Our catalogue customers build small assembly and test machines, and they keep asking for a short-stroke air cylinder that fits where our normal ones don't. I want a compact double-acting one, 12 mm bore and 10 mm stroke. Plan on 20,000 a year. It's a mid-priced catalogue part: cost matters, but a leaking one costs us more. Longer strokes will follow, so whatever doesn't depend on stroke should carry over.

It runs on filtered air, normally 6 bar, up to 10, and gets proofed at 15. At 6 bar I want a usable push of 48 N, and it should lift 3.5 kg either way up. Light loads of half a kilo should run at 500 mm/s; the full 3.5 kg can go at 200. It has to stop itself at both ends without the customer adjusting anything. Allow for 10 N sideways at the rod end, and for -20 to 80 °C in halls that can be damp. Keep it under 60 mm long with the rod in, inside a 35 mm square, and under 120 g.

It has to fit what customers already have. Two M5 air ports on one side. Mounting on an 18 mm square at both ends, with M4 threads that take a class 8.8 screw at full torque, or M3 screws right through the body. A 6 mm H9 locating recess, 4 mm deep, in the rear. An M3 female thread in the rod, 8 mm deep, and a grip for a 5 mm spanner. Their size 8 magnetic switches (slot 5.6 mm at the mouth, 6.6 mm inside) should go on any of the other three sides and read both end positions. It needs its ratings on it, and the ports must arrive closed against dirt and open with bare fingers.

## Design

**What 12 mm of bore gives**

The piston area is π/4 × 12² = 113 mm², so 6 bar pushes with 68 N and 10 bar with 113 N. The rod takes area from the return side. With a 6 mm rod 85 mm² is left, or 51 N at 6 bar. Lifting 3.5 kg takes 34 N, and reaching 200 mm/s within the stroke takes another 7 N, so 10 N is left for friction. An 8 mm rod would leave 38 N, which is too little. A 5 mm rod has no metal to spare for flats that fit a 5 mm spanner. So the rod is 6 mm.

The end stops see ½ × 0.5 kg × (0.5 m/s)² = 0.06 J from the light load and ½ × 3.5 kg × (0.2 m/s)² = 0.07 J from the full one. I rate them at 0.07 J.

**A body that can grow with the stroke**

One block, bored from the front and closed by one cap, has fewer joints. But every new stroke then needs a new block with its own deep blind bore, port and recess. I choose a plain barrel between two caps. A longer stroke then changes only the barrel and the rod.

The barrel is 24 mm long and each cap 12 mm, so the body is 48 mm. Both come from extrusions of one pattern: a rounded square with three switch slots and a raised land for the ports. The barrel is 29 mm square in 6063-T6 and the caps are 28.4 mm in 6061-T6. At 20,000 a year each profile runs to half a kilometre or more, which pays for a die. The slots then cost no milling.

The land lies 15.2 mm from the axis on barrel and caps alike. The port centre is only 4 mm from the joint, so a fitting's hexagon turns across it and must not meet a step.

**Two jobs for one screw position**

The caps must be screwed on, and customers need M4 threads on the 18 mm square. Separate M3 cap screws would have to stand outside that square. On a 26 mm square they are 5.7 mm from the M4 centres, which leaves 0.9 mm between thread and screw head, in a body that fills the whole 35 mm.

Instead, eight hollow collar screws hold the caps and carry the M4 thread inside. Their 3.3 mm cores let an M3 screw through. A fully tightened M4 pulls about 4.4 kN through the hollow shank. An M6 outer thread leaves 5.3 mm² at its root, or 830 MPa. M7 leaves 13.6 mm², or 324 MPa. That is more than soft 304 stainless stands, so the screw is cold headed and its thread rolled, and it relies on the hardening this brings. At 160,000 a year heading is also the economical way.

The 9 mm heads sit 0.2 mm below the face in 10 mm pockets. The cap's corner radius is 5.2 mm about the screw, so a closed pocket would have a 0.2 mm wall. The pockets therefore run out through the corners.

**Keeping the air in**

Each cap has a 15.95 mm spigot in a 16 mm counterbore. A 14 x 1 mm O-ring sits on a step at its tip, in a 0.75 mm gap. At 15 bar the cap is pushed off with 1.5 × π/4 × 16² = 300 N. Four screws at 2 N m hold it with about 1.4 kN each.

A 1.5 mm drilling leads from each M5 port into the wall of a 12.4 mm well in the cap. At 500 mm/s the air moves through it at 113 × 0.5 / 1.77 = 32 m/s.

**A piston that encloses a solid ring magnet**

The switches need a magnet, and a closed ring can't enter a groove in a one-piece piston. So the piston is two turned 6061 halves round an 8 x 6 x 3 mm magnet. The rear half carries the seal and is also the rod's nut. Its M4 thread is blind, so no air passes along the rod and no static seal is needed. The front half is a cup over the magnet.

At 0.8 N m the joint is clamped with about 1,000 N. The load goes through the rear half's hub, not the magnet. The rod's 3 mm neck then sees 1,000 / 7.07 = 141 MPa.

**Side load with the rod out**

The rod end stands 20.5 mm beyond the middle of the bush when extended. A 6 mm bush alone would carry the 10 N as an edge couple of some 50 N. A guide ring on the piston, 11.5 mm behind the middle of the bush, shares it: 18 N on the ring and 28 N on the bush, or 0.8 MPa. The ring has 0.025 mm of play a side. The bush would let the piston move about 0.06 mm there, so the ring bears first.

The ring is acetal, turned and slit. A closed one would outgrow its play at 80 °C.

**Stopping within a 10 mm stroke**

An air cushion needs several millimetres of stroke at each end and usually a screw that someone sets. I put a polyurethane ring, 4 mm thick, on each face of the piston. At the rated energy and 10 bar I estimate that it gives by a sixth and passes on about 500 N at most, still to be tested. The rear one meets the floor of the cap's well, the front one the end of the bush. Buffer to buffer the piston travels 10.2 mm, so small errors don't take the stroke below 10.

**Rod, bush and rod seal**

The rod is 303 stainless, turned and ground to 5.97 mm. The seal is a moulded polyurethane lip ring with a wiper. It goes into the front cap from inside, and the pressed-in bush closes its gland. The rod's flats end 4.3 mm from the tip and the rod stands out 4.5 mm when retracted, so they cross the pressure lips only at assembly. They run out at 20 degrees for that. A hard stop squeezes the rear buffer by up to 0.7 mm, which briefly brings the ends of the run-outs under the wiper.

**Bought parts and connections**

Bought: the magnet, the nitrile piston seal (12 x 7.5 x 1.6 mm), the oiled bronze bush and the O-rings. There is no wiring in the cylinder. The customer adds hoses, a 5/2 valve, throttles and switches, and for lifting a pilot-operated check valve.

**Assembly and service**

The front half with its guide ring goes on the rod, then the rear half with seal and magnet, with thread locker, then the buffers. The piston enters the greased barrel from the front. The front cap, with seal, bush and O-ring fitted, follows with its screws, then the rear cap. Keys in the three switch slots line the caps up while the screws are tightened. The label and two moulded port plugs come last. Changing the rod seal means taking the bush out.

**Check against the brief**

- Length, rod in: met, 52.5 mm of 60.
- 35 mm square: met. The body is 29.7 x 29 mm; with the plugs in it is about 30.5 x 31 mm.
- Under 120 g: met, 102 g (screws 36, barrel 29, caps 24, bush 3, moving parts 10).
- 48 N push: 20 N is left for friction; to be tested.
- 3.5 kg both ways at 200 mm/s: 10 N is left on the return; to be tested. It uses the whole 0.07 J.
- 0.5 kg at 500 mm/s: 0.06 J, within the buffers' rating; to be tested.
- Stopping without adjustment: open. The buffers need no setting, but the full load needs a throttle set to 200 mm/s.
- 10 N sideways: met on strength at full extension, with 0.8 MPa on the bush and 18 / (12 × 2.5) = 0.6 MPa on the ring, where either material takes some 10 MPa. The ring's wear is to be tested.
- 15 bar proof: met on clamping force, 5.6 kN against 300 N, and in the barrel's thinnest wall, 1.5 × 8 / 1.2 = 10 MPa against a yield of 170; leakage to be tested.
- M4 class 8.8 at full torque: to be tested, as it rests on the hardened screw and the caps' thin walls.
- Ports, M3 mounting, places of the M4 threads, recess, rod thread and flats: met, with two M5 on one side, 3.3 mm clear for M3, an 18 mm square at both ends, 6 H9 x 4 mm, M3 x 8 mm and 5 mm across the flats.
- Switches: the slots fit, at 5.6 mm in the mouth and 6.6 mm inside. I estimate 5 mT at the switch, to be tested.
- -20 to 80 °C and damp: to be tested on seals and buffers.
- Longer strokes: met; only barrel and rod change.
- Ratings: met. The label on the barrel's land is printed with 10 bar, -20 to 80 °C and 0.07 J. It is released only once the tests bear these out.
- Closed ports: the plugs are there; finger pull to be tested.
- Cost: not costed; pieces and assembly at 20,000 a year have to be priced before release.

Weak spots: the full load at full speed brings 0.44 J, six times the rating, and shortens the buffers' life. The buyer has yet to say whether customers may be left to set a throttle; if not, the buffers must be made to take 0.44 J. The caps thin to about 0.7 mm between pocket and slot. Whether these walls stand the 4.4 kN of a customer's M4 screw is still to be worked out. Nothing stops the rod from turning, and without air only friction holds it. A lifted 3.5 kg would then drop by up to 10 mm and could crush a finger, which I don't accept: the catalogue and a leaflet in the box must prescribe a pilot-operated check valve for lifting, screwed straight into the port whose air carries the load. Both must also say that before service the load has to be propped, and only then the trapped air let out. There are no dowels, so anyone who undoes the screws has to line up the slots again.

design.py (build123d, millimetres) builds the pieces and their assembly, and ends with product, the parts list, where each made piece names the folder of its shop programs. Its other words: bodies: what moves as one, the first standing still; joins: how the copies of a body hold; joints: a tree, each at 0 in the pose drawn; loose: taken away before the rest moves; flexible: thin and springy; stops: copies that meet at the end of a range; order: each copy with the way it comes from, and how far; show: about six seconds of the product at work; yearly: how many are made in a year; spec: the ratings, loads, sizes and flows of such a product; drives: what moves each axis; tools: tool points with their payload.

FILE: design.py
"""Double-acting compact air cylinder, 12 mm bore, 10 mm stroke, with buffers and a magnet for proximity switches."""
import math

from build123d import *


# Ratings
BORE, STROKE = 12, 10
WORKING_BAR, HIGHEST_BAR, PROOF_BAR = 6, 10, 15
IMPACT_N = 500  # upper estimate of the peak when a buffer takes its rated 0.07 J at 10 bar; it then gives by a sixth of its height

# Body: barrel and caps are cut from two extrusions of one pattern
LENGTH, CAP_L = 48, 12
BARREL_L = LENGTH - 2 * CAP_L
BARREL_W, CAP_W = 29, 28.4
AXIS_Z = BARREL_W / 2
PITCH = 18  # mounting square at both ends
LAND_H, LAND_W, LAND_FOOT, LAND_R = 1, 8.4, 10, 0.6  # raised land on the port side; its height is that on the caps
PORT_FACE = CAP_W / 2 + LAND_H  # level along caps and barrel, so that a fitting's hexagon swings clear
SLOT_W, SLOT_MOUTH, SLOT_FLOOR = 6.6, 5.6, 9.5  # slots for size 8 proximity switches; floor measured from the axis
LIP_ROOT, LIP_EDGE, SLOT_R = 12.8, 13.2, 0.3
SLOT_ANGLES = (-90, 0, 90)
BARREL_BREAK = 0.2
REGISTER_D, REGISTER_L = 16, 3.2  # 16 H8 counterbore at each end, for a cap's spigot
SEAL_LEAD, SEAL_LEAD_ANGLE = 0.3, 60  # lead-ins of bore and counterbores
TIE_THREAD, TIE_PITCH, TIE_CORE, TIE_DEPTH = 7, 1, 6, 10.5  # M7, which leaves a wall round the collar screw's M4; it engages 8.7

# Both caps: z runs inward from the outer face
POCKET_D, POCKET_DEPTH, FINGER_R, CAP_BREAK = 10, 5.7, 0.3, 0.25
SCREW_HOLE, SCREW_HOLE_BREAK = 7.4, 0.1  # ISO 273 fine, for M7; a small break leaves the head its seat
SPIGOT_D, SPIGOT_L, SPIGOT_BREAK = REGISTER_D - 0.05, REGISTER_L - 0.1, 0.1  # centres the cap on the bore
SPIGOT_END = CAP_L + SPIGOT_L
ORING_ID, ORING_CORD = 14, 1
GROOVE_D, GROOVE_W, GROOVE_LEAD = 14.5, 1.4, 0.25  # a step at the spigot's tip, closed by the barrel; squeezes the O-ring by 23%
PILOT_L = REGISTER_L - GROOVE_W
GROOVE_AT = CAP_L + PILOT_L + GROOVE_W / 2
WELL_D, HOLE_BREAK = 12.4, 0.2  # takes the buffer and the end of the piston; the air comes in through its wall
PORT_AT, PORT_THREAD, PORT_CORE = 8, 5, 4.2  # M5 air port, under its plug
PORT_TAPPED, PORT_DEPTH = 5.5, 7.5  # thread and core hole
DUCT_D, DUCT_AT, DUCT_END = 1.5, PORT_AT + 1.25, WELL_D / 2 - 0.5  # cross drilling, set inward to pass the bush
DRILL_POINT = 140

# Rear cap
RECESS_D, RECESS_DEPTH, RECESS_BREAK = 6, 4, 0.5  # centring recess 6 H9
RECESS_PILOT, RECESS_POINT = 5.5, 118  # its floor keeps the pilot drill's cone
REAR_STOP = 8.4  # the well's floor, which the rear buffer meets

# Front cap: seal and bush go in from the spigot's side, and the bush closes the seal's gland
MOUTH_D, MOUTH_L, MOUTH_BREAK = 8.4, 0.7, 0.3  # lip that backs the rod seal's heel
GLAND_D, GLAND_W, GLAND_BREAK = 10, 2.1, 0.15
BUSH_AT = MOUTH_L + GLAND_W
BUSH_SEAT_D, BUSH_SEAT_L, BUSH_SEAT_LEAD = 12, 5.2, 0.4  # 12 H7

# Collar screw: z = 0 under the head
HEAD_D, HEAD_H, HEAD_BREAK = 9, 5.5, 0.4
SOCKET_AF, SOCKET_DEPTH, SOCKET_MOUTH, SOCKET_LEAD = 6.1, 3, 7.3, 0.4  # twelve points, for a 6 mm key
FUNNEL_D, FUNNEL_DEPTH = 5.9, 1.3  # cone under the socket
MOUNT_THREAD, MOUNT_CORE = 4, 3.3  # M4 mounting thread, tapped right through; an M3 screw passes through the core
SHANK_D, SHANK_L, SCREW_L, SCREW_TIP, UNDERHEAD_R = 6.9, 4.5, 15, 0.5, 0.2
NECK_D, NECK_TAPER, THREAD_AT = 6.35, 0.5, 6  # the blank's diameter, left between shank and rolled thread

# Piston: in both halves z runs outward from the joint, where the rear half's hub meets the floor of the front half's pocket
PISTON_D, PISTON_BREAK, FACE_BREAK = BORE - 0.4, 0.3, 0.1  # backs the seal, and stays clear of the bore as the guide ring wears
MAGNET_OD, MAGNET_ID, MAGNET_T = 8, 6, 3
HUB_D, HUB_L = MAGNET_ID - 0.1, MAGNET_T + 0.2  # the hub takes the clamping force, the magnet none
PISTON_BORE, BORE_BREAK = 4.2, 0.2  # 4.2 H7 in both halves, on the rod's seat

# Front piston half: a cup over the magnet, with the guide ring on its skirt
WEB_T, CUP_D, CUP_DEPTH = 2.6, MAGNET_OD + 0.2, HUB_L - 0.1
GUIDE_OD, GUIDE_ID, GUIDE_W, GUIDE_GAP, GUIDE_BREAK = BORE - 0.05, 10, 2.5, 1, 0.15
GUIDE_ROOM = GUIDE_W + 0.1

# Rear piston half: carries the seal and is the rod's nut; its thread is blind, so no air can pass along the rod
LAND_T, DISC_T = 1, 4  # before and behind the seal
SEAL_GROOVE_D, SEAL_GROOVE_W = 7.5, 1.8  # housing of a compact pneumatic piston seal 12 x 7.5 x 1.6
SEAL_W, SEAL_PRESS = 1.6, 0.2  # it stands 0.2 into the bore and into the groove, a squeeze of 15%
SEAL_AT = HUB_L + LAND_T + SEAL_GROOVE_W / 2
DISC_FACE = HUB_L + LAND_T + SEAL_GROOVE_W + DISC_T
DISC_AF, DISC_FLATS_L = 10, 2.5  # for a 10 mm spanner
COLLAR_D, COLLAR_W, BARB_D, BARB_T = 5.8, 1.6, 6.4, 0.9  # the rear buffer snaps on here
HALF_L = DISC_FACE + COLLAR_W + BARB_T
STUD_THREAD, STUD_PITCH, STUD_CORE = 4, 0.7, 3.3  # M4
HUB_BORED, HUB_TAPPED, HUB_DRILLED = 1.9, 10, 11.1

# Buffer: z = 0 on the piston's face
BUFFER_D, BUFFER_TOP_D, BUFFER_T = 10.8, 10.6, 4
GRIP_D, GRIP_W, GRIP_LEAD, BUFFER_ID = 5.7, COLLAR_W - 0.1, 0.4, 6.6  # grips the rod in front, the collar behind
PADS, PAD_GAP, PAD_H = 8, 0.8, 0.4  # air passes between the pads

# Rod: z = 0 at the piston shoulder, +z toward the tip
ROD_SIZE, ROD_OUT = 6, 4.5  # retracted
ROD_D = ROD_SIZE - 0.03
ROD_LEAD_L, ROD_TIP_D = 0.7, 5.2  # lead-in for the rod seal
FLATS_AF, FLATS_L, FLATS_RAMP = 5, 3, 20  # for a 5 mm spanner; they run out at 20 degrees, which lifts the seal's lips
ROD_THREAD, ROD_CORE, ROD_TAPPED, ROD_DRILLED, ROD_SINK = 3, 2.5, 8, 10, 3.6  # M3 female
SEAT_D, SEAT_L = PISTON_BORE - 0.02, WEB_T + 1.4  # centres both piston halves
RELIEF_D, RELIEF_L, RELIEF_R = 3, 1.5, 0.4  # with 45 degree flanks
STUD_L, STUD_BREAK = 6, 0.5
STUD_END = SEAT_L + RELIEF_L + STUD_L

# Rod bush and rod seal
BUSH_OD, BUSH_L, BUSH_BREAK = BUSH_SEAT_D + 0.03, 6, 0.25  # its inner end is the front buffer's stop
ROD_SEAL_L, ROD_SEAL_HEEL, ROD_SEAL_LIP = 1.8, 0.8, 0.6
LIP_PRESS, LIP_NOSE, HEEL_PLAY, WIPER_T = 0.2, 0.3, 0.1, 0.5  # each lip is moulded 0.2 past its face, a squeeze of 16%

# Port plug: z = 0 on the land, +z outward, the tab along +x
PLUG_D, PLUG_T = 7.4, 0.8
PLUG_STEM_D, PLUG_TIP_D, PLUG_L, PLUG_NOSE_L = PORT_CORE + 0.3, 3.9, 3.2, 0.8
PLUG_HOLLOW_D, PLUG_MOUTH_D = 2.4, 2.9
TAB_W, TAB_L = 5, 16.5
RIBS, RIB_PITCH, RIB_H = 3, 1, 0.3
PLUG_PULL = 12  # drawn out before the air is connected
TAB_LEAN = {"rear": -2, "front": 13}  # degrees from upright, toward the rod

# Rating label on the barrel's land, with its print
LABEL_L, LABEL_W, LABEL_T, LABEL_R = 20, 7, 0.1, 0.8
RATINGS = (f"max {HIGHEST_BAR} bar", "-20 to 80 °C", "max 0.07 J")
PRINT_SIZE, PRINT_PITCH, PRINT_T = 2, 2.1, 0.02

# Places along the axis, with the rod retracted
PISTON_Y = REAR_STOP + BUFFER_T + DISC_FACE
SHOULDER_Y = PISTON_Y + WEB_T
TRAVEL = round(LENGTH - BUSH_AT - BUSH_L - BUFFER_T - SHOULDER_Y, 2)  # buffer to buffer: 0.2 over the stroke, whose tolerance is +1/0
ROD_L = LENGTH + ROD_OUT - SHOULDER_Y
CORNERS = [(x * PITCH / 2, y * PITCH / 2) for x, y in ((1, 1), (-1, 1), (-1, -1), (1, -1))]
UP, DOWN = (Align.CENTER, Align.CENTER, Align.MIN), (Align.CENTER, Align.CENTER, Align.MAX)


def extrusion(width):
    """Rounded square with the port land on -x and a switch slot in each other face."""
    half = width / 2
    with BuildSketch(mode=Mode.PRIVATE) as section:
        RectangleRounded(width, width, half - PITCH / 2)
        Polygon((-half, -LAND_FOOT / 2), (-half, LAND_FOOT / 2), (-PORT_FACE, LAND_W / 2), (-PORT_FACE, -LAND_W / 2), align=None)
        fillet([v for v in section.vertices() if v.X < 0 and abs(v.Y) < LAND_FOOT / 2 + 0.1], LAND_R)
        side = [(SLOT_FLOOR, SLOT_W / 2), (LIP_ROOT, SLOT_W / 2), (LIP_EDGE, SLOT_MOUTH / 2), (width, SLOT_MOUTH / 2)]
        before = section.vertices()
        for angle in SLOT_ANGLES:
            Polygon(*[(x, -y) for x, y in side], *side[::-1], rotation=angle, align=None, mode=Mode.SUBTRACT)
        fillet([v for v in section.vertices() if all(v.distance_to(old) > 0.1 for old in before)], SLOT_R)
    return section.sketch


def cap_face():
    """The cap's section between the four head pockets, which run out through the corners."""
    with BuildSketch(mode=Mode.PRIVATE) as section:
        add(extrusion(CAP_W))
        before = section.vertices()
        with PolarLocations(PITCH / math.sqrt(2) + POCKET_D / 2, 4, 45):
            SlotCenterToCenter(POCKET_D, POCKET_D, mode=Mode.SUBTRACT)
        tips = [v for v in section.vertices() if math.isclose(max(abs(v.X), abs(v.Y)), CAP_W / 2) and all(v.distance_to(old) > 0.01 for old in before)]
        fillet(tips, FINGER_R)
    return section.sketch


def half_section(*points):
    """Half section through (diameter, z) points, to be revolved about Z."""
    with BuildSketch(Plane.XZ, mode=Mode.PRIVATE) as section:
        with BuildLine():
            Polyline(*[(d / 2, z) for d, z in points], close=True)
        make_face()
    return section.sketch


def point_length(d, angle=DRILL_POINT):
    """From a drill's tip to its full diameter."""
    return d / 2 / math.tan(math.radians(angle / 2))


def drilled(d, depth, angle=DRILL_POINT):
    """Section of a blind hole that runs down from z = 0 and ends in the drill's point."""
    return half_section((0, 0), (d, 0), (d, -depth), (0, -depth - point_length(d, angle)))


def rim(part, d, z):
    """The circular edge of this diameter at this height."""
    return [e for e in part.edges().filter_by(GeomType.CIRCLE) if math.isclose(2 * e.radius, d) and math.isclose(e.arc_center.Z, z, abs_tol=1e-6)]


def make_barrel():
    with BuildPart() as barrel:
        extrude(extrusion(BARREL_W), BARREL_L, dir=(0, 0, 1))
        chamfer(barrel.edges().filter_by(Plane.XY), BARREL_BREAK)
        for end in (Plane.XY.reverse(), Plane.XY.offset(BARREL_L)):
            with Locations(end):
                Hole(REGISTER_D / 2, REGISTER_L)
                Cone(REGISTER_D / 2, REGISTER_D / 2 + SEAL_LEAD, point_length(2 * SEAL_LEAD, SEAL_LEAD_ANGLE), align=DOWN, mode=Mode.SUBTRACT)
                with Locations((0, 0, -REGISTER_L)):
                    CounterSinkHole(BORE / 2, BORE / 2 + SEAL_LEAD, counter_sink_angle=SEAL_LEAD_ANGLE)
                with Locations(*CORNERS):
                    Hole(TIE_CORE / 2)
                    CounterSinkHole(TIE_THREAD / 2, TIE_THREAD / 2 + BARREL_BREAK, TIE_DEPTH, 90)
    return barrel.part


def cap_blank():
    """What both caps share: head pockets, screw holes, spigot with its O-ring step, and the air port."""
    with BuildPart(mode=Mode.PRIVATE) as cap:
        extrude(cap_face(), POCKET_DEPTH, dir=(0, 0, 1))
        chamfer(cap.edges().group_by(Axis.Z)[0], CAP_BREAK)
        extrude(Plane.XY.offset(POCKET_DEPTH) * extrusion(CAP_W), CAP_L - POCKET_DEPTH, dir=(0, 0, 1))
        with Locations(*CORNERS):
            Hole(SCREW_HOLE / 2)
        chamfer(rim(cap, SCREW_HOLE, POCKET_DEPTH), SCREW_HOLE_BREAK)
        with Locations((0, 0, CAP_L)):
            Cylinder(SPIGOT_D / 2, PILOT_L, align=UP)
            Cylinder(GROOVE_D / 2, SPIGOT_L, align=UP)
        chamfer(rim(cap, SPIGOT_D, CAP_L + PILOT_L), SPIGOT_BREAK)
        chamfer(rim(cap, GROOVE_D, SPIGOT_END), GROOVE_LEAD)
        with Locations(Plane((-PORT_FACE, 0, PORT_AT), z_dir=(-1, 0, 0))):
            Hole(PORT_CORE / 2, PORT_DEPTH)
            CounterSinkHole(PORT_THREAD / 2, PORT_THREAD / 2 + CAP_BREAK, PORT_TAPPED, 90)
        with Locations(Plane((-PORT_FACE, 0, DUCT_AT), z_dir=(-1, 0, 0))):
            Hole(DUCT_D / 2, PORT_FACE - DUCT_END)
    return cap.part


def make_rear_cap():
    with BuildPart() as cap:
        add(cap_blank())
        with Locations(Plane.XY.reverse()):
            CounterSinkHole(RECESS_D / 2, RECESS_D / 2 + RECESS_BREAK, RECESS_DEPTH, 90)
        revolve(Rot(X=180) * drilled(RECESS_PILOT, RECESS_DEPTH, RECESS_POINT), Axis.Z, mode=Mode.SUBTRACT)
        with Locations((0, 0, SPIGOT_END)):
            CounterSinkHole(WELL_D / 2, WELL_D / 2 + HOLE_BREAK, SPIGOT_END - REAR_STOP, 90)
    return cap.part


def make_front_cap():
    """One stepped bore; from the outside in: lip, seal gland, bush seat, well."""
    seat_end = BUSH_AT + BUSH_SEAT_L
    with BuildPart() as cap:
        add(cap_blank())
        with Locations(Plane.XY.reverse()):
            CounterSinkHole(MOUTH_D / 2, MOUTH_D / 2 + MOUTH_BREAK, MOUTH_L, 90)
        with Locations((0, 0, SPIGOT_END)):
            Cylinder(BUSH_SEAT_D / 2, SPIGOT_END - BUSH_AT, align=DOWN, mode=Mode.SUBTRACT)
            CounterSinkHole(WELL_D / 2, WELL_D / 2 + HOLE_BREAK, SPIGOT_END - seat_end - BUSH_SEAT_LEAD, 90)
        with Locations((0, 0, seat_end)):
            Cone(BUSH_SEAT_D / 2, WELL_D / 2, BUSH_SEAT_LEAD, align=UP, mode=Mode.SUBTRACT)
        with Locations((0, 0, MOUTH_L)):
            Cylinder(GLAND_D / 2, GLAND_W, align=UP, mode=Mode.SUBTRACT)
        chamfer(rim(cap, GLAND_D, BUSH_AT), GLAND_BREAK)
    return cap.part


def socket():
    """Twelve points: two hexagons, 30 degrees apart."""
    with BuildSketch(mode=Mode.PRIVATE) as star:
        for angle in (0, 30):
            RegularPolygon(SOCKET_AF / 2, 6, major_radius=False, rotation=angle)
    return star.sketch


def make_collar_screw():
    floor = HEAD_H - SOCKET_DEPTH
    with BuildPart() as screw:
        Cylinder(HEAD_D / 2, HEAD_H, align=UP)
        chamfer(rim(screw, HEAD_D, HEAD_H), HEAD_BREAK)
        chamfer(rim(screw, HEAD_D, 0), UNDERHEAD_R)
        Cylinder(SHANK_D / 2, SHANK_L, align=DOWN)
        fillet(rim(screw, SHANK_D, 0), UNDERHEAD_R)
        with Locations((0, 0, -SHANK_L)):
            Cone(NECK_D / 2, SHANK_D / 2, NECK_TAPER, align=DOWN)
        Cylinder(NECK_D / 2, THREAD_AT, align=DOWN)
        with Locations((0, 0, -THREAD_AT)):
            Cylinder(TIE_THREAD / 2, SCREW_L - THREAD_AT, align=DOWN)
        chamfer(rim(screw, TIE_THREAD, -SCREW_L), SCREW_TIP)
        extrude(Plane.XY.offset(floor) * socket(), SOCKET_DEPTH, dir=(0, 0, 1), mode=Mode.SUBTRACT)
        with Locations((0, 0, floor)):
            Cone(MOUNT_CORE / 2, FUNNEL_D / 2, FUNNEL_DEPTH, align=DOWN, mode=Mode.SUBTRACT)
        with Locations((0, 0, HEAD_H)):
            Cone(FUNNEL_D / 2, SOCKET_MOUTH / 2, SOCKET_LEAD, align=DOWN, mode=Mode.SUBTRACT)
        Hole(MOUNT_THREAD / 2)
    return screw.part


def make_piston_rod():
    thread_at, flat_end = -SEAT_L - RELIEF_L, ROD_L - FLATS_L
    ramp = (ROD_SIZE - FLATS_AF) / 2 / math.tan(math.radians(FLATS_RAMP))
    with BuildPart() as rod:
        Cylinder(ROD_D / 2, ROD_L - ROD_LEAD_L, align=UP)
        Cylinder(SEAT_D / 2, SEAT_L, align=DOWN)
        root = (-SEAT_L - (SEAT_D - RELIEF_D) / 2, thread_at + (STUD_THREAD - RELIEF_D) / 2)
        revolve(half_section((0, -SEAT_L), (SEAT_D, -SEAT_L), *[(RELIEF_D, z) for z in root], (STUD_THREAD, thread_at), (0, thread_at)), Axis.Z)
        fillet([e for z in root for e in rim(rod, RELIEF_D, z)], RELIEF_R)
        with Locations((0, 0, thread_at)):
            Cylinder(STUD_THREAD / 2, STUD_L, align=DOWN)
        chamfer(rim(rod, STUD_THREAD, -STUD_END), STUD_BREAK)
        with Locations((0, 0, ROD_L)):
            Cone(ROD_D / 2, ROD_TIP_D / 2, ROD_LEAD_L, align=DOWN)
            CounterSinkHole(ROD_THREAD / 2, ROD_SINK / 2, ROD_TAPPED, 90)
        revolve(Pos(Z=ROD_L) * drilled(ROD_CORE, ROD_DRILLED), Axis.Z, mode=Mode.SUBTRACT)
        with BuildSketch(Plane.XZ):
            Polygon((FLATS_AF / 2, ROD_L), (FLATS_AF / 2, flat_end), (ROD_SIZE / 2, flat_end - ramp), (ROD_SIZE / 2, ROD_L), align=None)
            mirror(about=Plane.YZ)
        extrude(amount=ROD_SIZE / 2, both=True, mode=Mode.SUBTRACT)
    return rod.part


def make_front_piston_half():
    """Clamped against the rod's shoulder; side loads go from the rod through its skirt into the guide ring."""
    flange = GUIDE_ROOM - HUB_L
    with BuildPart() as half:
        with Locations((0, 0, WEB_T)):
            Cylinder(PISTON_D / 2, WEB_T - flange, align=DOWN)
            Cylinder(GUIDE_ID / 2, WEB_T + CUP_DEPTH, align=DOWN)
        Cylinder(CUP_D / 2, CUP_DEPTH, align=DOWN, mode=Mode.SUBTRACT)
        Hole(PISTON_BORE / 2)
        chamfer(rim(half, PISTON_D, WEB_T), PISTON_BREAK)
        chamfer(rim(half, GUIDE_ID, -CUP_DEPTH) + rim(half, CUP_D, -CUP_DEPTH) + rim(half, PISTON_BORE, WEB_T), BORE_BREAK)
        chamfer(rim(half, PISTON_D, flange), FACE_BREAK)
    return half.part


def make_rear_piston_half():
    with BuildPart() as half:
        Cylinder(HUB_D / 2, HUB_L, align=UP)
        with Locations((0, 0, DISC_FACE)):
            Cylinder(PISTON_D / 2, DISC_FACE - HUB_L, align=DOWN)
            Cylinder(COLLAR_D / 2, COLLAR_W, align=UP)
        with Locations((0, 0, HALF_L)):
            Cylinder(BARB_D / 2, BARB_T, align=DOWN)
        with BuildSketch(Plane.XY.offset(SEAL_AT)):
            Circle(BORE / 2)
            Circle(SEAL_GROOVE_D / 2, mode=Mode.SUBTRACT)
        extrude(amount=SEAL_GROOVE_W / 2, both=True, mode=Mode.SUBTRACT)
        with Locations(Plane.XY.reverse()):
            CounterBoreHole(STUD_THREAD / 2, PISTON_BORE / 2, HUB_BORED, HUB_TAPPED)
        revolve(Rot(X=180) * drilled(STUD_CORE, HUB_DRILLED), Axis.Z, mode=Mode.SUBTRACT)
        chamfer(rim(half, PISTON_D, DISC_FACE) + rim(half, BARB_D, HALF_L), PISTON_BREAK)
        chamfer(rim(half, HUB_D, 0) + rim(half, PISTON_BORE, 0) + rim(half, PISTON_D, HUB_L), FACE_BREAK)
        chamfer([e for way in (-1, 1) for e in rim(half, PISTON_D, SEAL_AT + way * SEAL_GROOVE_W / 2)], FACE_BREAK)
        with BuildSketch(Plane.XY.offset(DISC_FACE)):
            with PolarLocations(DISC_AF / 2, 2):
                Rectangle(BORE, BORE, align=(Align.MIN, Align.CENTER))
        extrude(amount=-DISC_FLATS_L, mode=Mode.SUBTRACT)
    return half.part


def make_buffer():
    """A thick ring of polyurethane, 95 Shore A, with eight pads and room to bulge."""
    with BuildPart() as buffer:
        Cone(BUFFER_D / 2, BUFFER_TOP_D / 2, BUFFER_T, align=UP)
        with Locations((0, 0, BUFFER_T)):
            CounterBoreHole(GRIP_D / 2, BUFFER_ID / 2, BUFFER_T - GRIP_W)
        chamfer(rim(buffer, GRIP_D, 0), GRIP_LEAD)
        with BuildSketch(Plane.XY.offset(BUFFER_T)):
            with PolarLocations(BUFFER_D / 2, PADS):
                Rectangle(BUFFER_D / 2, PAD_GAP)
        extrude(amount=-PAD_H, mode=Mode.SUBTRACT)
    return buffer.part


def make_piston_seal():
    """Seals both ways, on the bore and on the groove's floor."""
    with BuildPart() as seal:
        with BuildSketch(Plane.XZ):
            with Locations(((BORE + SEAL_GROOVE_D) / 4, 0)):
                Ellipse((BORE - SEAL_GROOVE_D) / 4 + SEAL_PRESS, SEAL_W / 2)
        revolve(axis=Axis.Z)
    return seal.part


def make_guide_ring():
    """Slit, so that it lies on its seat and can grow with heat."""
    with BuildPart() as ring:
        Cylinder(GUIDE_OD / 2, GUIDE_W, align=UP)
        chamfer(ring.edges().filter_by(GeomType.CIRCLE), GUIDE_BREAK)
        Hole(GUIDE_ID / 2)
        Box(GUIDE_OD, GUIDE_GAP, GUIDE_W, align=(Align.MIN, Align.CENTER, Align.MIN), mode=Mode.SUBTRACT)
    return ring.part


def make_magnet():
    with BuildPart() as magnet:
        Cylinder(MAGNET_OD / 2, MAGNET_T, align=UP)
        Hole(MAGNET_ID / 2)
    return magnet.part


def make_rod_bush():
    with BuildPart() as bush:
        Cylinder(BUSH_OD / 2, BUSH_L, align=UP)
        Hole(ROD_SIZE / 2)
        chamfer(bush.edges().filter_by(GeomType.CIRCLE), BUSH_BREAK)
    return bush.part


def make_rod_seal():
    """U-ring that opens toward the pressure (-z), with a wiper lip on its heel; z = 0 is the heel's back."""
    inner, outer = ROD_SIZE - 2 * LIP_PRESS, GLAND_D + 2 * LIP_PRESS
    heel_in, heel_out, lip = ROD_SIZE + 2 * HEEL_PLAY, GLAND_D - 2 * HEEL_PLAY, 2 * ROD_SEAL_LIP
    root, edge, end = -ROD_SEAL_HEEL, LIP_NOSE - ROD_SEAL_L, -ROD_SEAL_L
    with BuildPart() as seal:
        revolve(half_section((inner, MOUTH_L), (inner + 2 * WIPER_T, MOUTH_L), (MOUTH_D - 2 * HEEL_PLAY, 0), (heel_out, 0), (heel_out, root),
                             (outer, edge), (heel_out, end), (outer - lip, end), (heel_out - lip, root), (heel_in + lip, root),
                             (inner + lip, end), (heel_in, end), (inner, edge), (heel_in, root), (heel_in, 0)), Axis.Z)
    return seal.part


def make_cap_o_ring():
    with BuildPart() as ring:
        Torus((GROOVE_D + REGISTER_D) / 4, ORING_CORD / 2)  # centred in its groove, with the cord left round
    return ring.part


def make_port_plug():
    """Shipping plug: the crests of the port's thread bite into its hollow stem."""
    with BuildPart() as plug:
        with BuildSketch():
            Circle(PLUG_D / 2)
            Rectangle(TAB_L, TAB_W, align=(Align.MIN, Align.CENTER))
        extrude(amount=PLUG_T)
        with BuildSketch(Plane.XZ):
            with Locations(*[(TAB_L - k * RIB_PITCH, 0) for k in range(1, RIBS + 1)]):
                Polygon((-RIB_H, 0), (0, -RIB_H), (RIB_H, 0), align=None)
            Polygon((TAB_L - RIB_PITCH, 0), (TAB_L - RIB_PITCH, -RIB_H), (TAB_L, 0), align=None)
        extrude(amount=TAB_W / 2, both=True)
        Cylinder(PLUG_STEM_D / 2, PLUG_L - PLUG_NOSE_L, align=DOWN)
        with Locations((0, 0, -PLUG_L)):
            Cone(PLUG_TIP_D / 2, PLUG_STEM_D / 2, PLUG_NOSE_L, align=UP)
        with Locations((0, 0, PLUG_T)):
            Cone(PLUG_HOLLOW_D / 2, PLUG_MOUTH_D / 2, PLUG_L, align=DOWN, mode=Mode.SUBTRACT)
    return plug.part


def make_label():
    with BuildPart() as label:
        with BuildSketch():
            RectangleRounded(LABEL_W, LABEL_L, LABEL_R)
        extrude(amount=LABEL_T)
        with BuildSketch(Plane.XY.offset(LABEL_T)):
            for row, rating in enumerate(RATINGS):  # the label's x is upright on the cylinder, so the rows run along -y
                with Locations(((1 - row) * PRINT_PITCH, 0)):
                    Text(rating, PRINT_SIZE, rotation=-90)
        extrude(amount=PRINT_T)
    return label.part


def along(y, way=1, x=0, z=0):
    """A piece's z along the cylinder: toward the rod (1) or toward the rear (-1)."""
    return Location((x, y, AXIS_Z + z), (-90 * way, 0, 0))


def on_land(y, lean=0):
    """A piece's z out of the port side, its x upright or leaning toward the rod."""
    return Location(Plane((-PORT_FACE, y, AXIS_Z), x_dir=(0, math.sin(math.radians(lean)), math.cos(math.radians(lean))), z_dir=(-1, 0, 0)))


if __name__ == "__main__":
    screw, buffer, o_ring, plug = make_collar_screw(), make_buffer(), make_cap_o_ring(), make_port_plug()
    assembly = Compound(children=[
        along(CAP_L) * make_barrel(),  # Barrel-1
        along(0) * make_rear_cap(),  # Rear cap-1
        along(LENGTH, -1) * make_front_cap(),  # Front cap-1
        *[along(POCKET_DEPTH, -1, x, z) * screw for x, z in CORNERS],  # Collar screw
        *[along(LENGTH - POCKET_DEPTH, 1, x, z) * screw for x, z in CORNERS],  # Collar screw
        *[along(y) * o_ring for y in (GROOVE_AT, LENGTH - GROOVE_AT)],  # Cap O-ring
        along(LENGTH - BUSH_AT, -1) * make_rod_bush(),  # Rod bush-1
        along(LENGTH - MOUTH_L) * make_rod_seal(),  # Rod seal-1
        along(SHOULDER_Y) * make_piston_rod(),  # Piston rod-1
        along(PISTON_Y) * make_front_piston_half(),  # Front piston half-1
        along(PISTON_Y, -1) * make_rear_piston_half(),  # Rear piston half-1
        along(PISTON_Y - DISC_FACE, -1) * buffer,  # Buffer-1
        along(SHOULDER_Y) * buffer,  # Buffer-2
        along(PISTON_Y - HUB_L) * make_magnet(),  # Magnet-1
        along(PISTON_Y - SEAL_AT) * make_piston_seal(),  # Piston seal-1
        along(PISTON_Y - HUB_L + (GUIDE_ROOM - GUIDE_W) / 2) * make_guide_ring(),  # Guide ring-1
        on_land(PORT_AT, TAB_LEAN["rear"]) * plug,  # Port plug-1
        on_land(LENGTH - PORT_AT, TAB_LEAN["front"]) * plug,  # Port plug-2
        on_land(LENGTH / 2) * make_label(),  # Label-1
    ])

PISTON_AREA = math.pi * BORE ** 2 / 4
PUSH_N, PEAK_N = (round(PISTON_AREA * bar / 10) for bar in (WORKING_BAR, HIGHEST_BAR))  # 68 and 113 N out; 51 and 85 N back
USEFUL_N = round(0.7 * PUSH_N)
REAR, FRONT, SIDE = [0, -1, 0], [0, 1, 0], [-1, 0, 0]


def thread(male, d, pitch, start, end, x=0, y=0):
    return {"male": male, "d": d, "pitch": pitch, "from": [x, y, start], "to": [x, y, end]}


product = {
    "name": "Compact pneumatic cylinder 12 x 10",
    "yearly": 20000,
    "pieces": {
        "Barrel": {"folder": "barrel", "material": "aluminium 6063-T6", "finish": "anodised aluminium",
                   "threads": [thread(False, TIE_THREAD, TIE_PITCH, a, b, x, y) for x, y in CORNERS for a, b in ((0, TIE_DEPTH), (BARREL_L, BARREL_L - TIE_DEPTH))]},
        "Rear cap": {"folder": "rear_cap", "material": "aluminium 6061-T6", "finish": "anodised aluminium"},
        "Front cap": {"folder": "front_cap", "material": "aluminium 6061-T6", "finish": "anodised aluminium"},
        "Collar screw": {"folder": "collar_screw", "material": "stainless steel 304", "finish": "polished stainless steel",
                         "threads": [thread(True, TIE_THREAD, TIE_PITCH, -THREAD_AT, -SCREW_L)]},
        "Piston rod": {"folder": "piston_rod", "material": "stainless steel 303", "finish": "stainless steel",  # cold-drawn bar, ground
                       "threads": [thread(True, STUD_THREAD, STUD_PITCH, -SEAT_L - RELIEF_L, -STUD_END)]},
        "Front piston half": {"folder": "front_piston_half", "material": "aluminium 6061-T6", "finish": "aluminium"},
        "Rear piston half": {"folder": "rear_piston_half", "material": "aluminium 6061-T6", "finish": "aluminium",
                             "threads": [thread(False, STUD_THREAD, STUD_PITCH, HUB_BORED, HUB_TAPPED)]},
        "Buffer": {"folder": "buffer", "material": "TPU", "finish": "#d8c9a0 plastic"},
        "Guide ring": {"folder": "guide_ring", "material": "acetal (POM)", "finish": "white plastic", "flexible": True},
        "Rod seal": {"folder": "rod_seal", "material": "TPU", "finish": "#1f7a50 plastic"},
        "Port plug": {"folder": "port_plug", "material": "LDPE", "finish": "translucent white plastic"},
        "Label": {"folder": "label", "material": "PET", "finish": "light grey plastic"},
        "Piston seal": {"bought": "compact double-acting pneumatic piston seal NBR 12 x 7.5 x 1.6", "material": "rubber NBR", "finish": "black rubber", "grams": 0.12},
        "Magnet": {"bought": "ring magnet NdFeB N35H 8 x 6 x 3, magnetised axially", "material": "NdFeB", "finish": "nickel", "grams": 0.5},
        "Rod bush": {"bought": "oiled sintered bronze plain bush 6 x 12 x 6", "material": "sintered bronze", "finish": "bronze", "grams": 3.3},
        "Cap O-ring": {"bought": f"ORING {ORING_ID}x{ORING_CORD}", "material": "rubber NBR", "finish": "black rubber"},
    },
    "bodies": {
        "body": ["Barrel-1"],
        "rod": ["Piston rod-1", "Front piston half-1", "Rear piston half-1", "Buffer-1", "Buffer-2", "Magnet-1", "Piston seal-1", "Guide ring-1"],
        "rear plug": ["Port plug-1"],
        "front plug": ["Port plug-2"],
    },
    "joins": [
        ["Rod bush-1", "Front cap-1", "press"],
        ["Buffer-1", "Rear piston half-1", "snap"],
        ["Buffer-2", "Piston rod-1", "press"],
        ["Magnet-1", "Rear piston half-1", "glue"],
        ["Rear piston half-1", "Piston rod-1", "glue"],
        *[[f"Collar screw-{k}", "Barrel-1", "glue"] for k in range(1, 9)],
        ["Label-1", "Barrel-1", "glue"],  # self-adhesive
    ],
    "joints": [
        # Nothing keeps the rod from turning: the air drives the slide, the turn is free.
        {"name": "stroke", "type": "turn-slide", "on": "body", "moves": "rod", "at": [0, LENGTH, AXIS_Z], "axis": FRONT, "range": {"slide": [0, TRAVEL]}},
        {"name": "rear plug", "type": "slide", "on": "body", "moves": "rear plug", "at": [-PORT_FACE, PORT_AT, AXIS_Z], "axis": SIDE, "range": [0, PLUG_PULL], "loose": True},
        {"name": "front plug", "type": "slide", "on": "body", "moves": "front plug", "at": [-PORT_FACE, LENGTH - PORT_AT, AXIS_Z], "axis": SIDE, "range": [0, PLUG_PULL], "loose": True},
    ],
    "stops": [
        {"joint": "stroke.slide", "at": 0, "between": ["Buffer-1", "Rear cap-1"]},
        {"joint": "stroke.slide", "at": TRAVEL, "between": ["Buffer-2", "Rod bush-1"]},
    ],
    # Supply: air at 1.2 to 10 bar from an outside 5/2 valve; the rear port extends the rod, the front port retracts it. There are no electrics.
    # The forces are the theoretical ones going out; coming back they are 51 and 85 N
    # Speed and payload don't go together: the rated 0.07 J allow 500 mm/s with 0.5 kg, and 200 mm/s with the full payload.
    # With a throttle left open (0.44 J) a buffer passes on about 1100 N: 160 MPa in the rod's neck and 120 MPa in the piston, under yield.
    "drives": [{"joint": "stroke.slide", "by": ["Barrel-1", "Piston seal-1"], "rated": PUSH_N, "peak": PEAK_N, "speed": 500}],
    "tools": [{"on": "Piston rod-1", "at": [0, LENGTH + ROD_OUT, AXIS_Z], "payload_kg": 3.5}],  # lifted along the axis, with two thirds of the return force at 6 bar
    "order": [
        {"put": ["Barrel-1"]},
        {"group": "piston", "steps": [
            {"put": ["Piston rod-1"]},
            {"group": "front half", "steps": [{"put": ["Front piston half-1"]}, {"put": ["Guide ring-1"], "from": REAR, "travel": 5}]},
            {"put": ["@front half"], "from": REAR, "travel": 15},
            {"group": "rear half", "steps": [
                {"put": ["Rear piston half-1"]},
                {"put": ["Piston seal-1"], "from": FRONT, "travel": 8},  # pushed over a fitting cone
                {"put": ["Magnet-1"], "from": FRONT, "travel": 5}]},
            {"put": ["@rear half"], "from": REAR, "travel": 12},
            {"put": ["Buffer-1"], "from": REAR, "travel": 5},
            {"put": ["Buffer-2"], "from": FRONT, "travel": 30}]},
        {"put": ["@piston"], "from": FRONT, "travel": 30},  # greased
        {"group": "front end", "steps": [
            {"put": ["Front cap-1"]},
            {"put": ["Rod seal-1"], "from": REAR, "travel": 18},  # greased, heel first
            {"put": ["Rod bush-1"], "from": REAR, "travel": 14},
            {"put": ["Cap O-ring-2"], "from": REAR, "travel": 5}]},
        # The three switch slots are the keyways: the assembly nest's keys run through them, and clock both caps to the barrel until the screws are tight.
        {"put": ["@front end"], "from": FRONT, "travel": 24},
        {"put": [f"Collar screw-{k}" for k in (5, 6, 7, 8)], "from": FRONT, "travel": 24},
        {"group": "rear end", "steps": [{"put": ["Rear cap-1"]}, {"put": ["Cap O-ring-1"], "from": FRONT, "travel": 5}]},
        {"put": ["@rear end"], "from": REAR, "travel": 10},
        {"put": [f"Collar screw-{k}" for k in (1, 2, 3, 4)], "from": REAR, "travel": 24},
        {"put": ["Label-1"], "from": SIDE, "travel": 5},
        {"put": ["Port plug-1", "Port plug-2"], "from": SIDE, "travel": 8},
    ],
    "show": [
        {"move": {"rear plug": PLUG_PULL, "front plug": PLUG_PULL}, "seconds": 1},
        *[{"move": {"stroke.slide": end}, "seconds": 0.7} for end in (TRAVEL, 0) * 3],
        {"move": {"rear plug": 0, "front plug": 0}, "seconds": 1},
    ],
    "spec": {
        "grams": 102,
        "size": [None, LENGTH + ROD_OUT, None],
        "mates": [["Rear cap-1", "M5"], ["Front cap-1", "M5"], ["Piston rod-1", "M3"], ["Collar screw-1", "M4"], ["Collar screw-5", "M4"], ["Barrel-1", f"holes {PITCH}"]],
        "work": [{"drive": "stroke.slide", "by": "fluid", "out": "stroke.slide", "travel": STROKE, "newtons": USEFUL_N, "rated": PUSH_N}],
        "loads": [{"in": "Barrel-1", "bar": PROOF_BAR}, {"joint": "stroke.slide", "newtons": IMPACT_N}],
        # Each way ends in its chamber and vents back through the same port.
        "flows": [
            {"of": "air", "bar": HIGHEST_BAR, "in": [PORT_TAPPED - PORT_FACE, PORT_AT, AXIS_Z], "out": [0, REAR_STOP + STROKE / 2, AXIS_Z], "open": {"stroke.slide": TRAVEL}, "bore": 1},
            {"of": "air", "bar": HIGHEST_BAR, "in": [PORT_TAPPED - PORT_FACE, LENGTH - PORT_AT, AXIS_Z], "out": [-(BORE + ROD_SIZE) / 4, SHOULDER_Y + BUFFER_T + STROKE / 2, AXIS_Z], "open": {"stroke.slide": 0}, "bore": 1},
        ],
    },
}
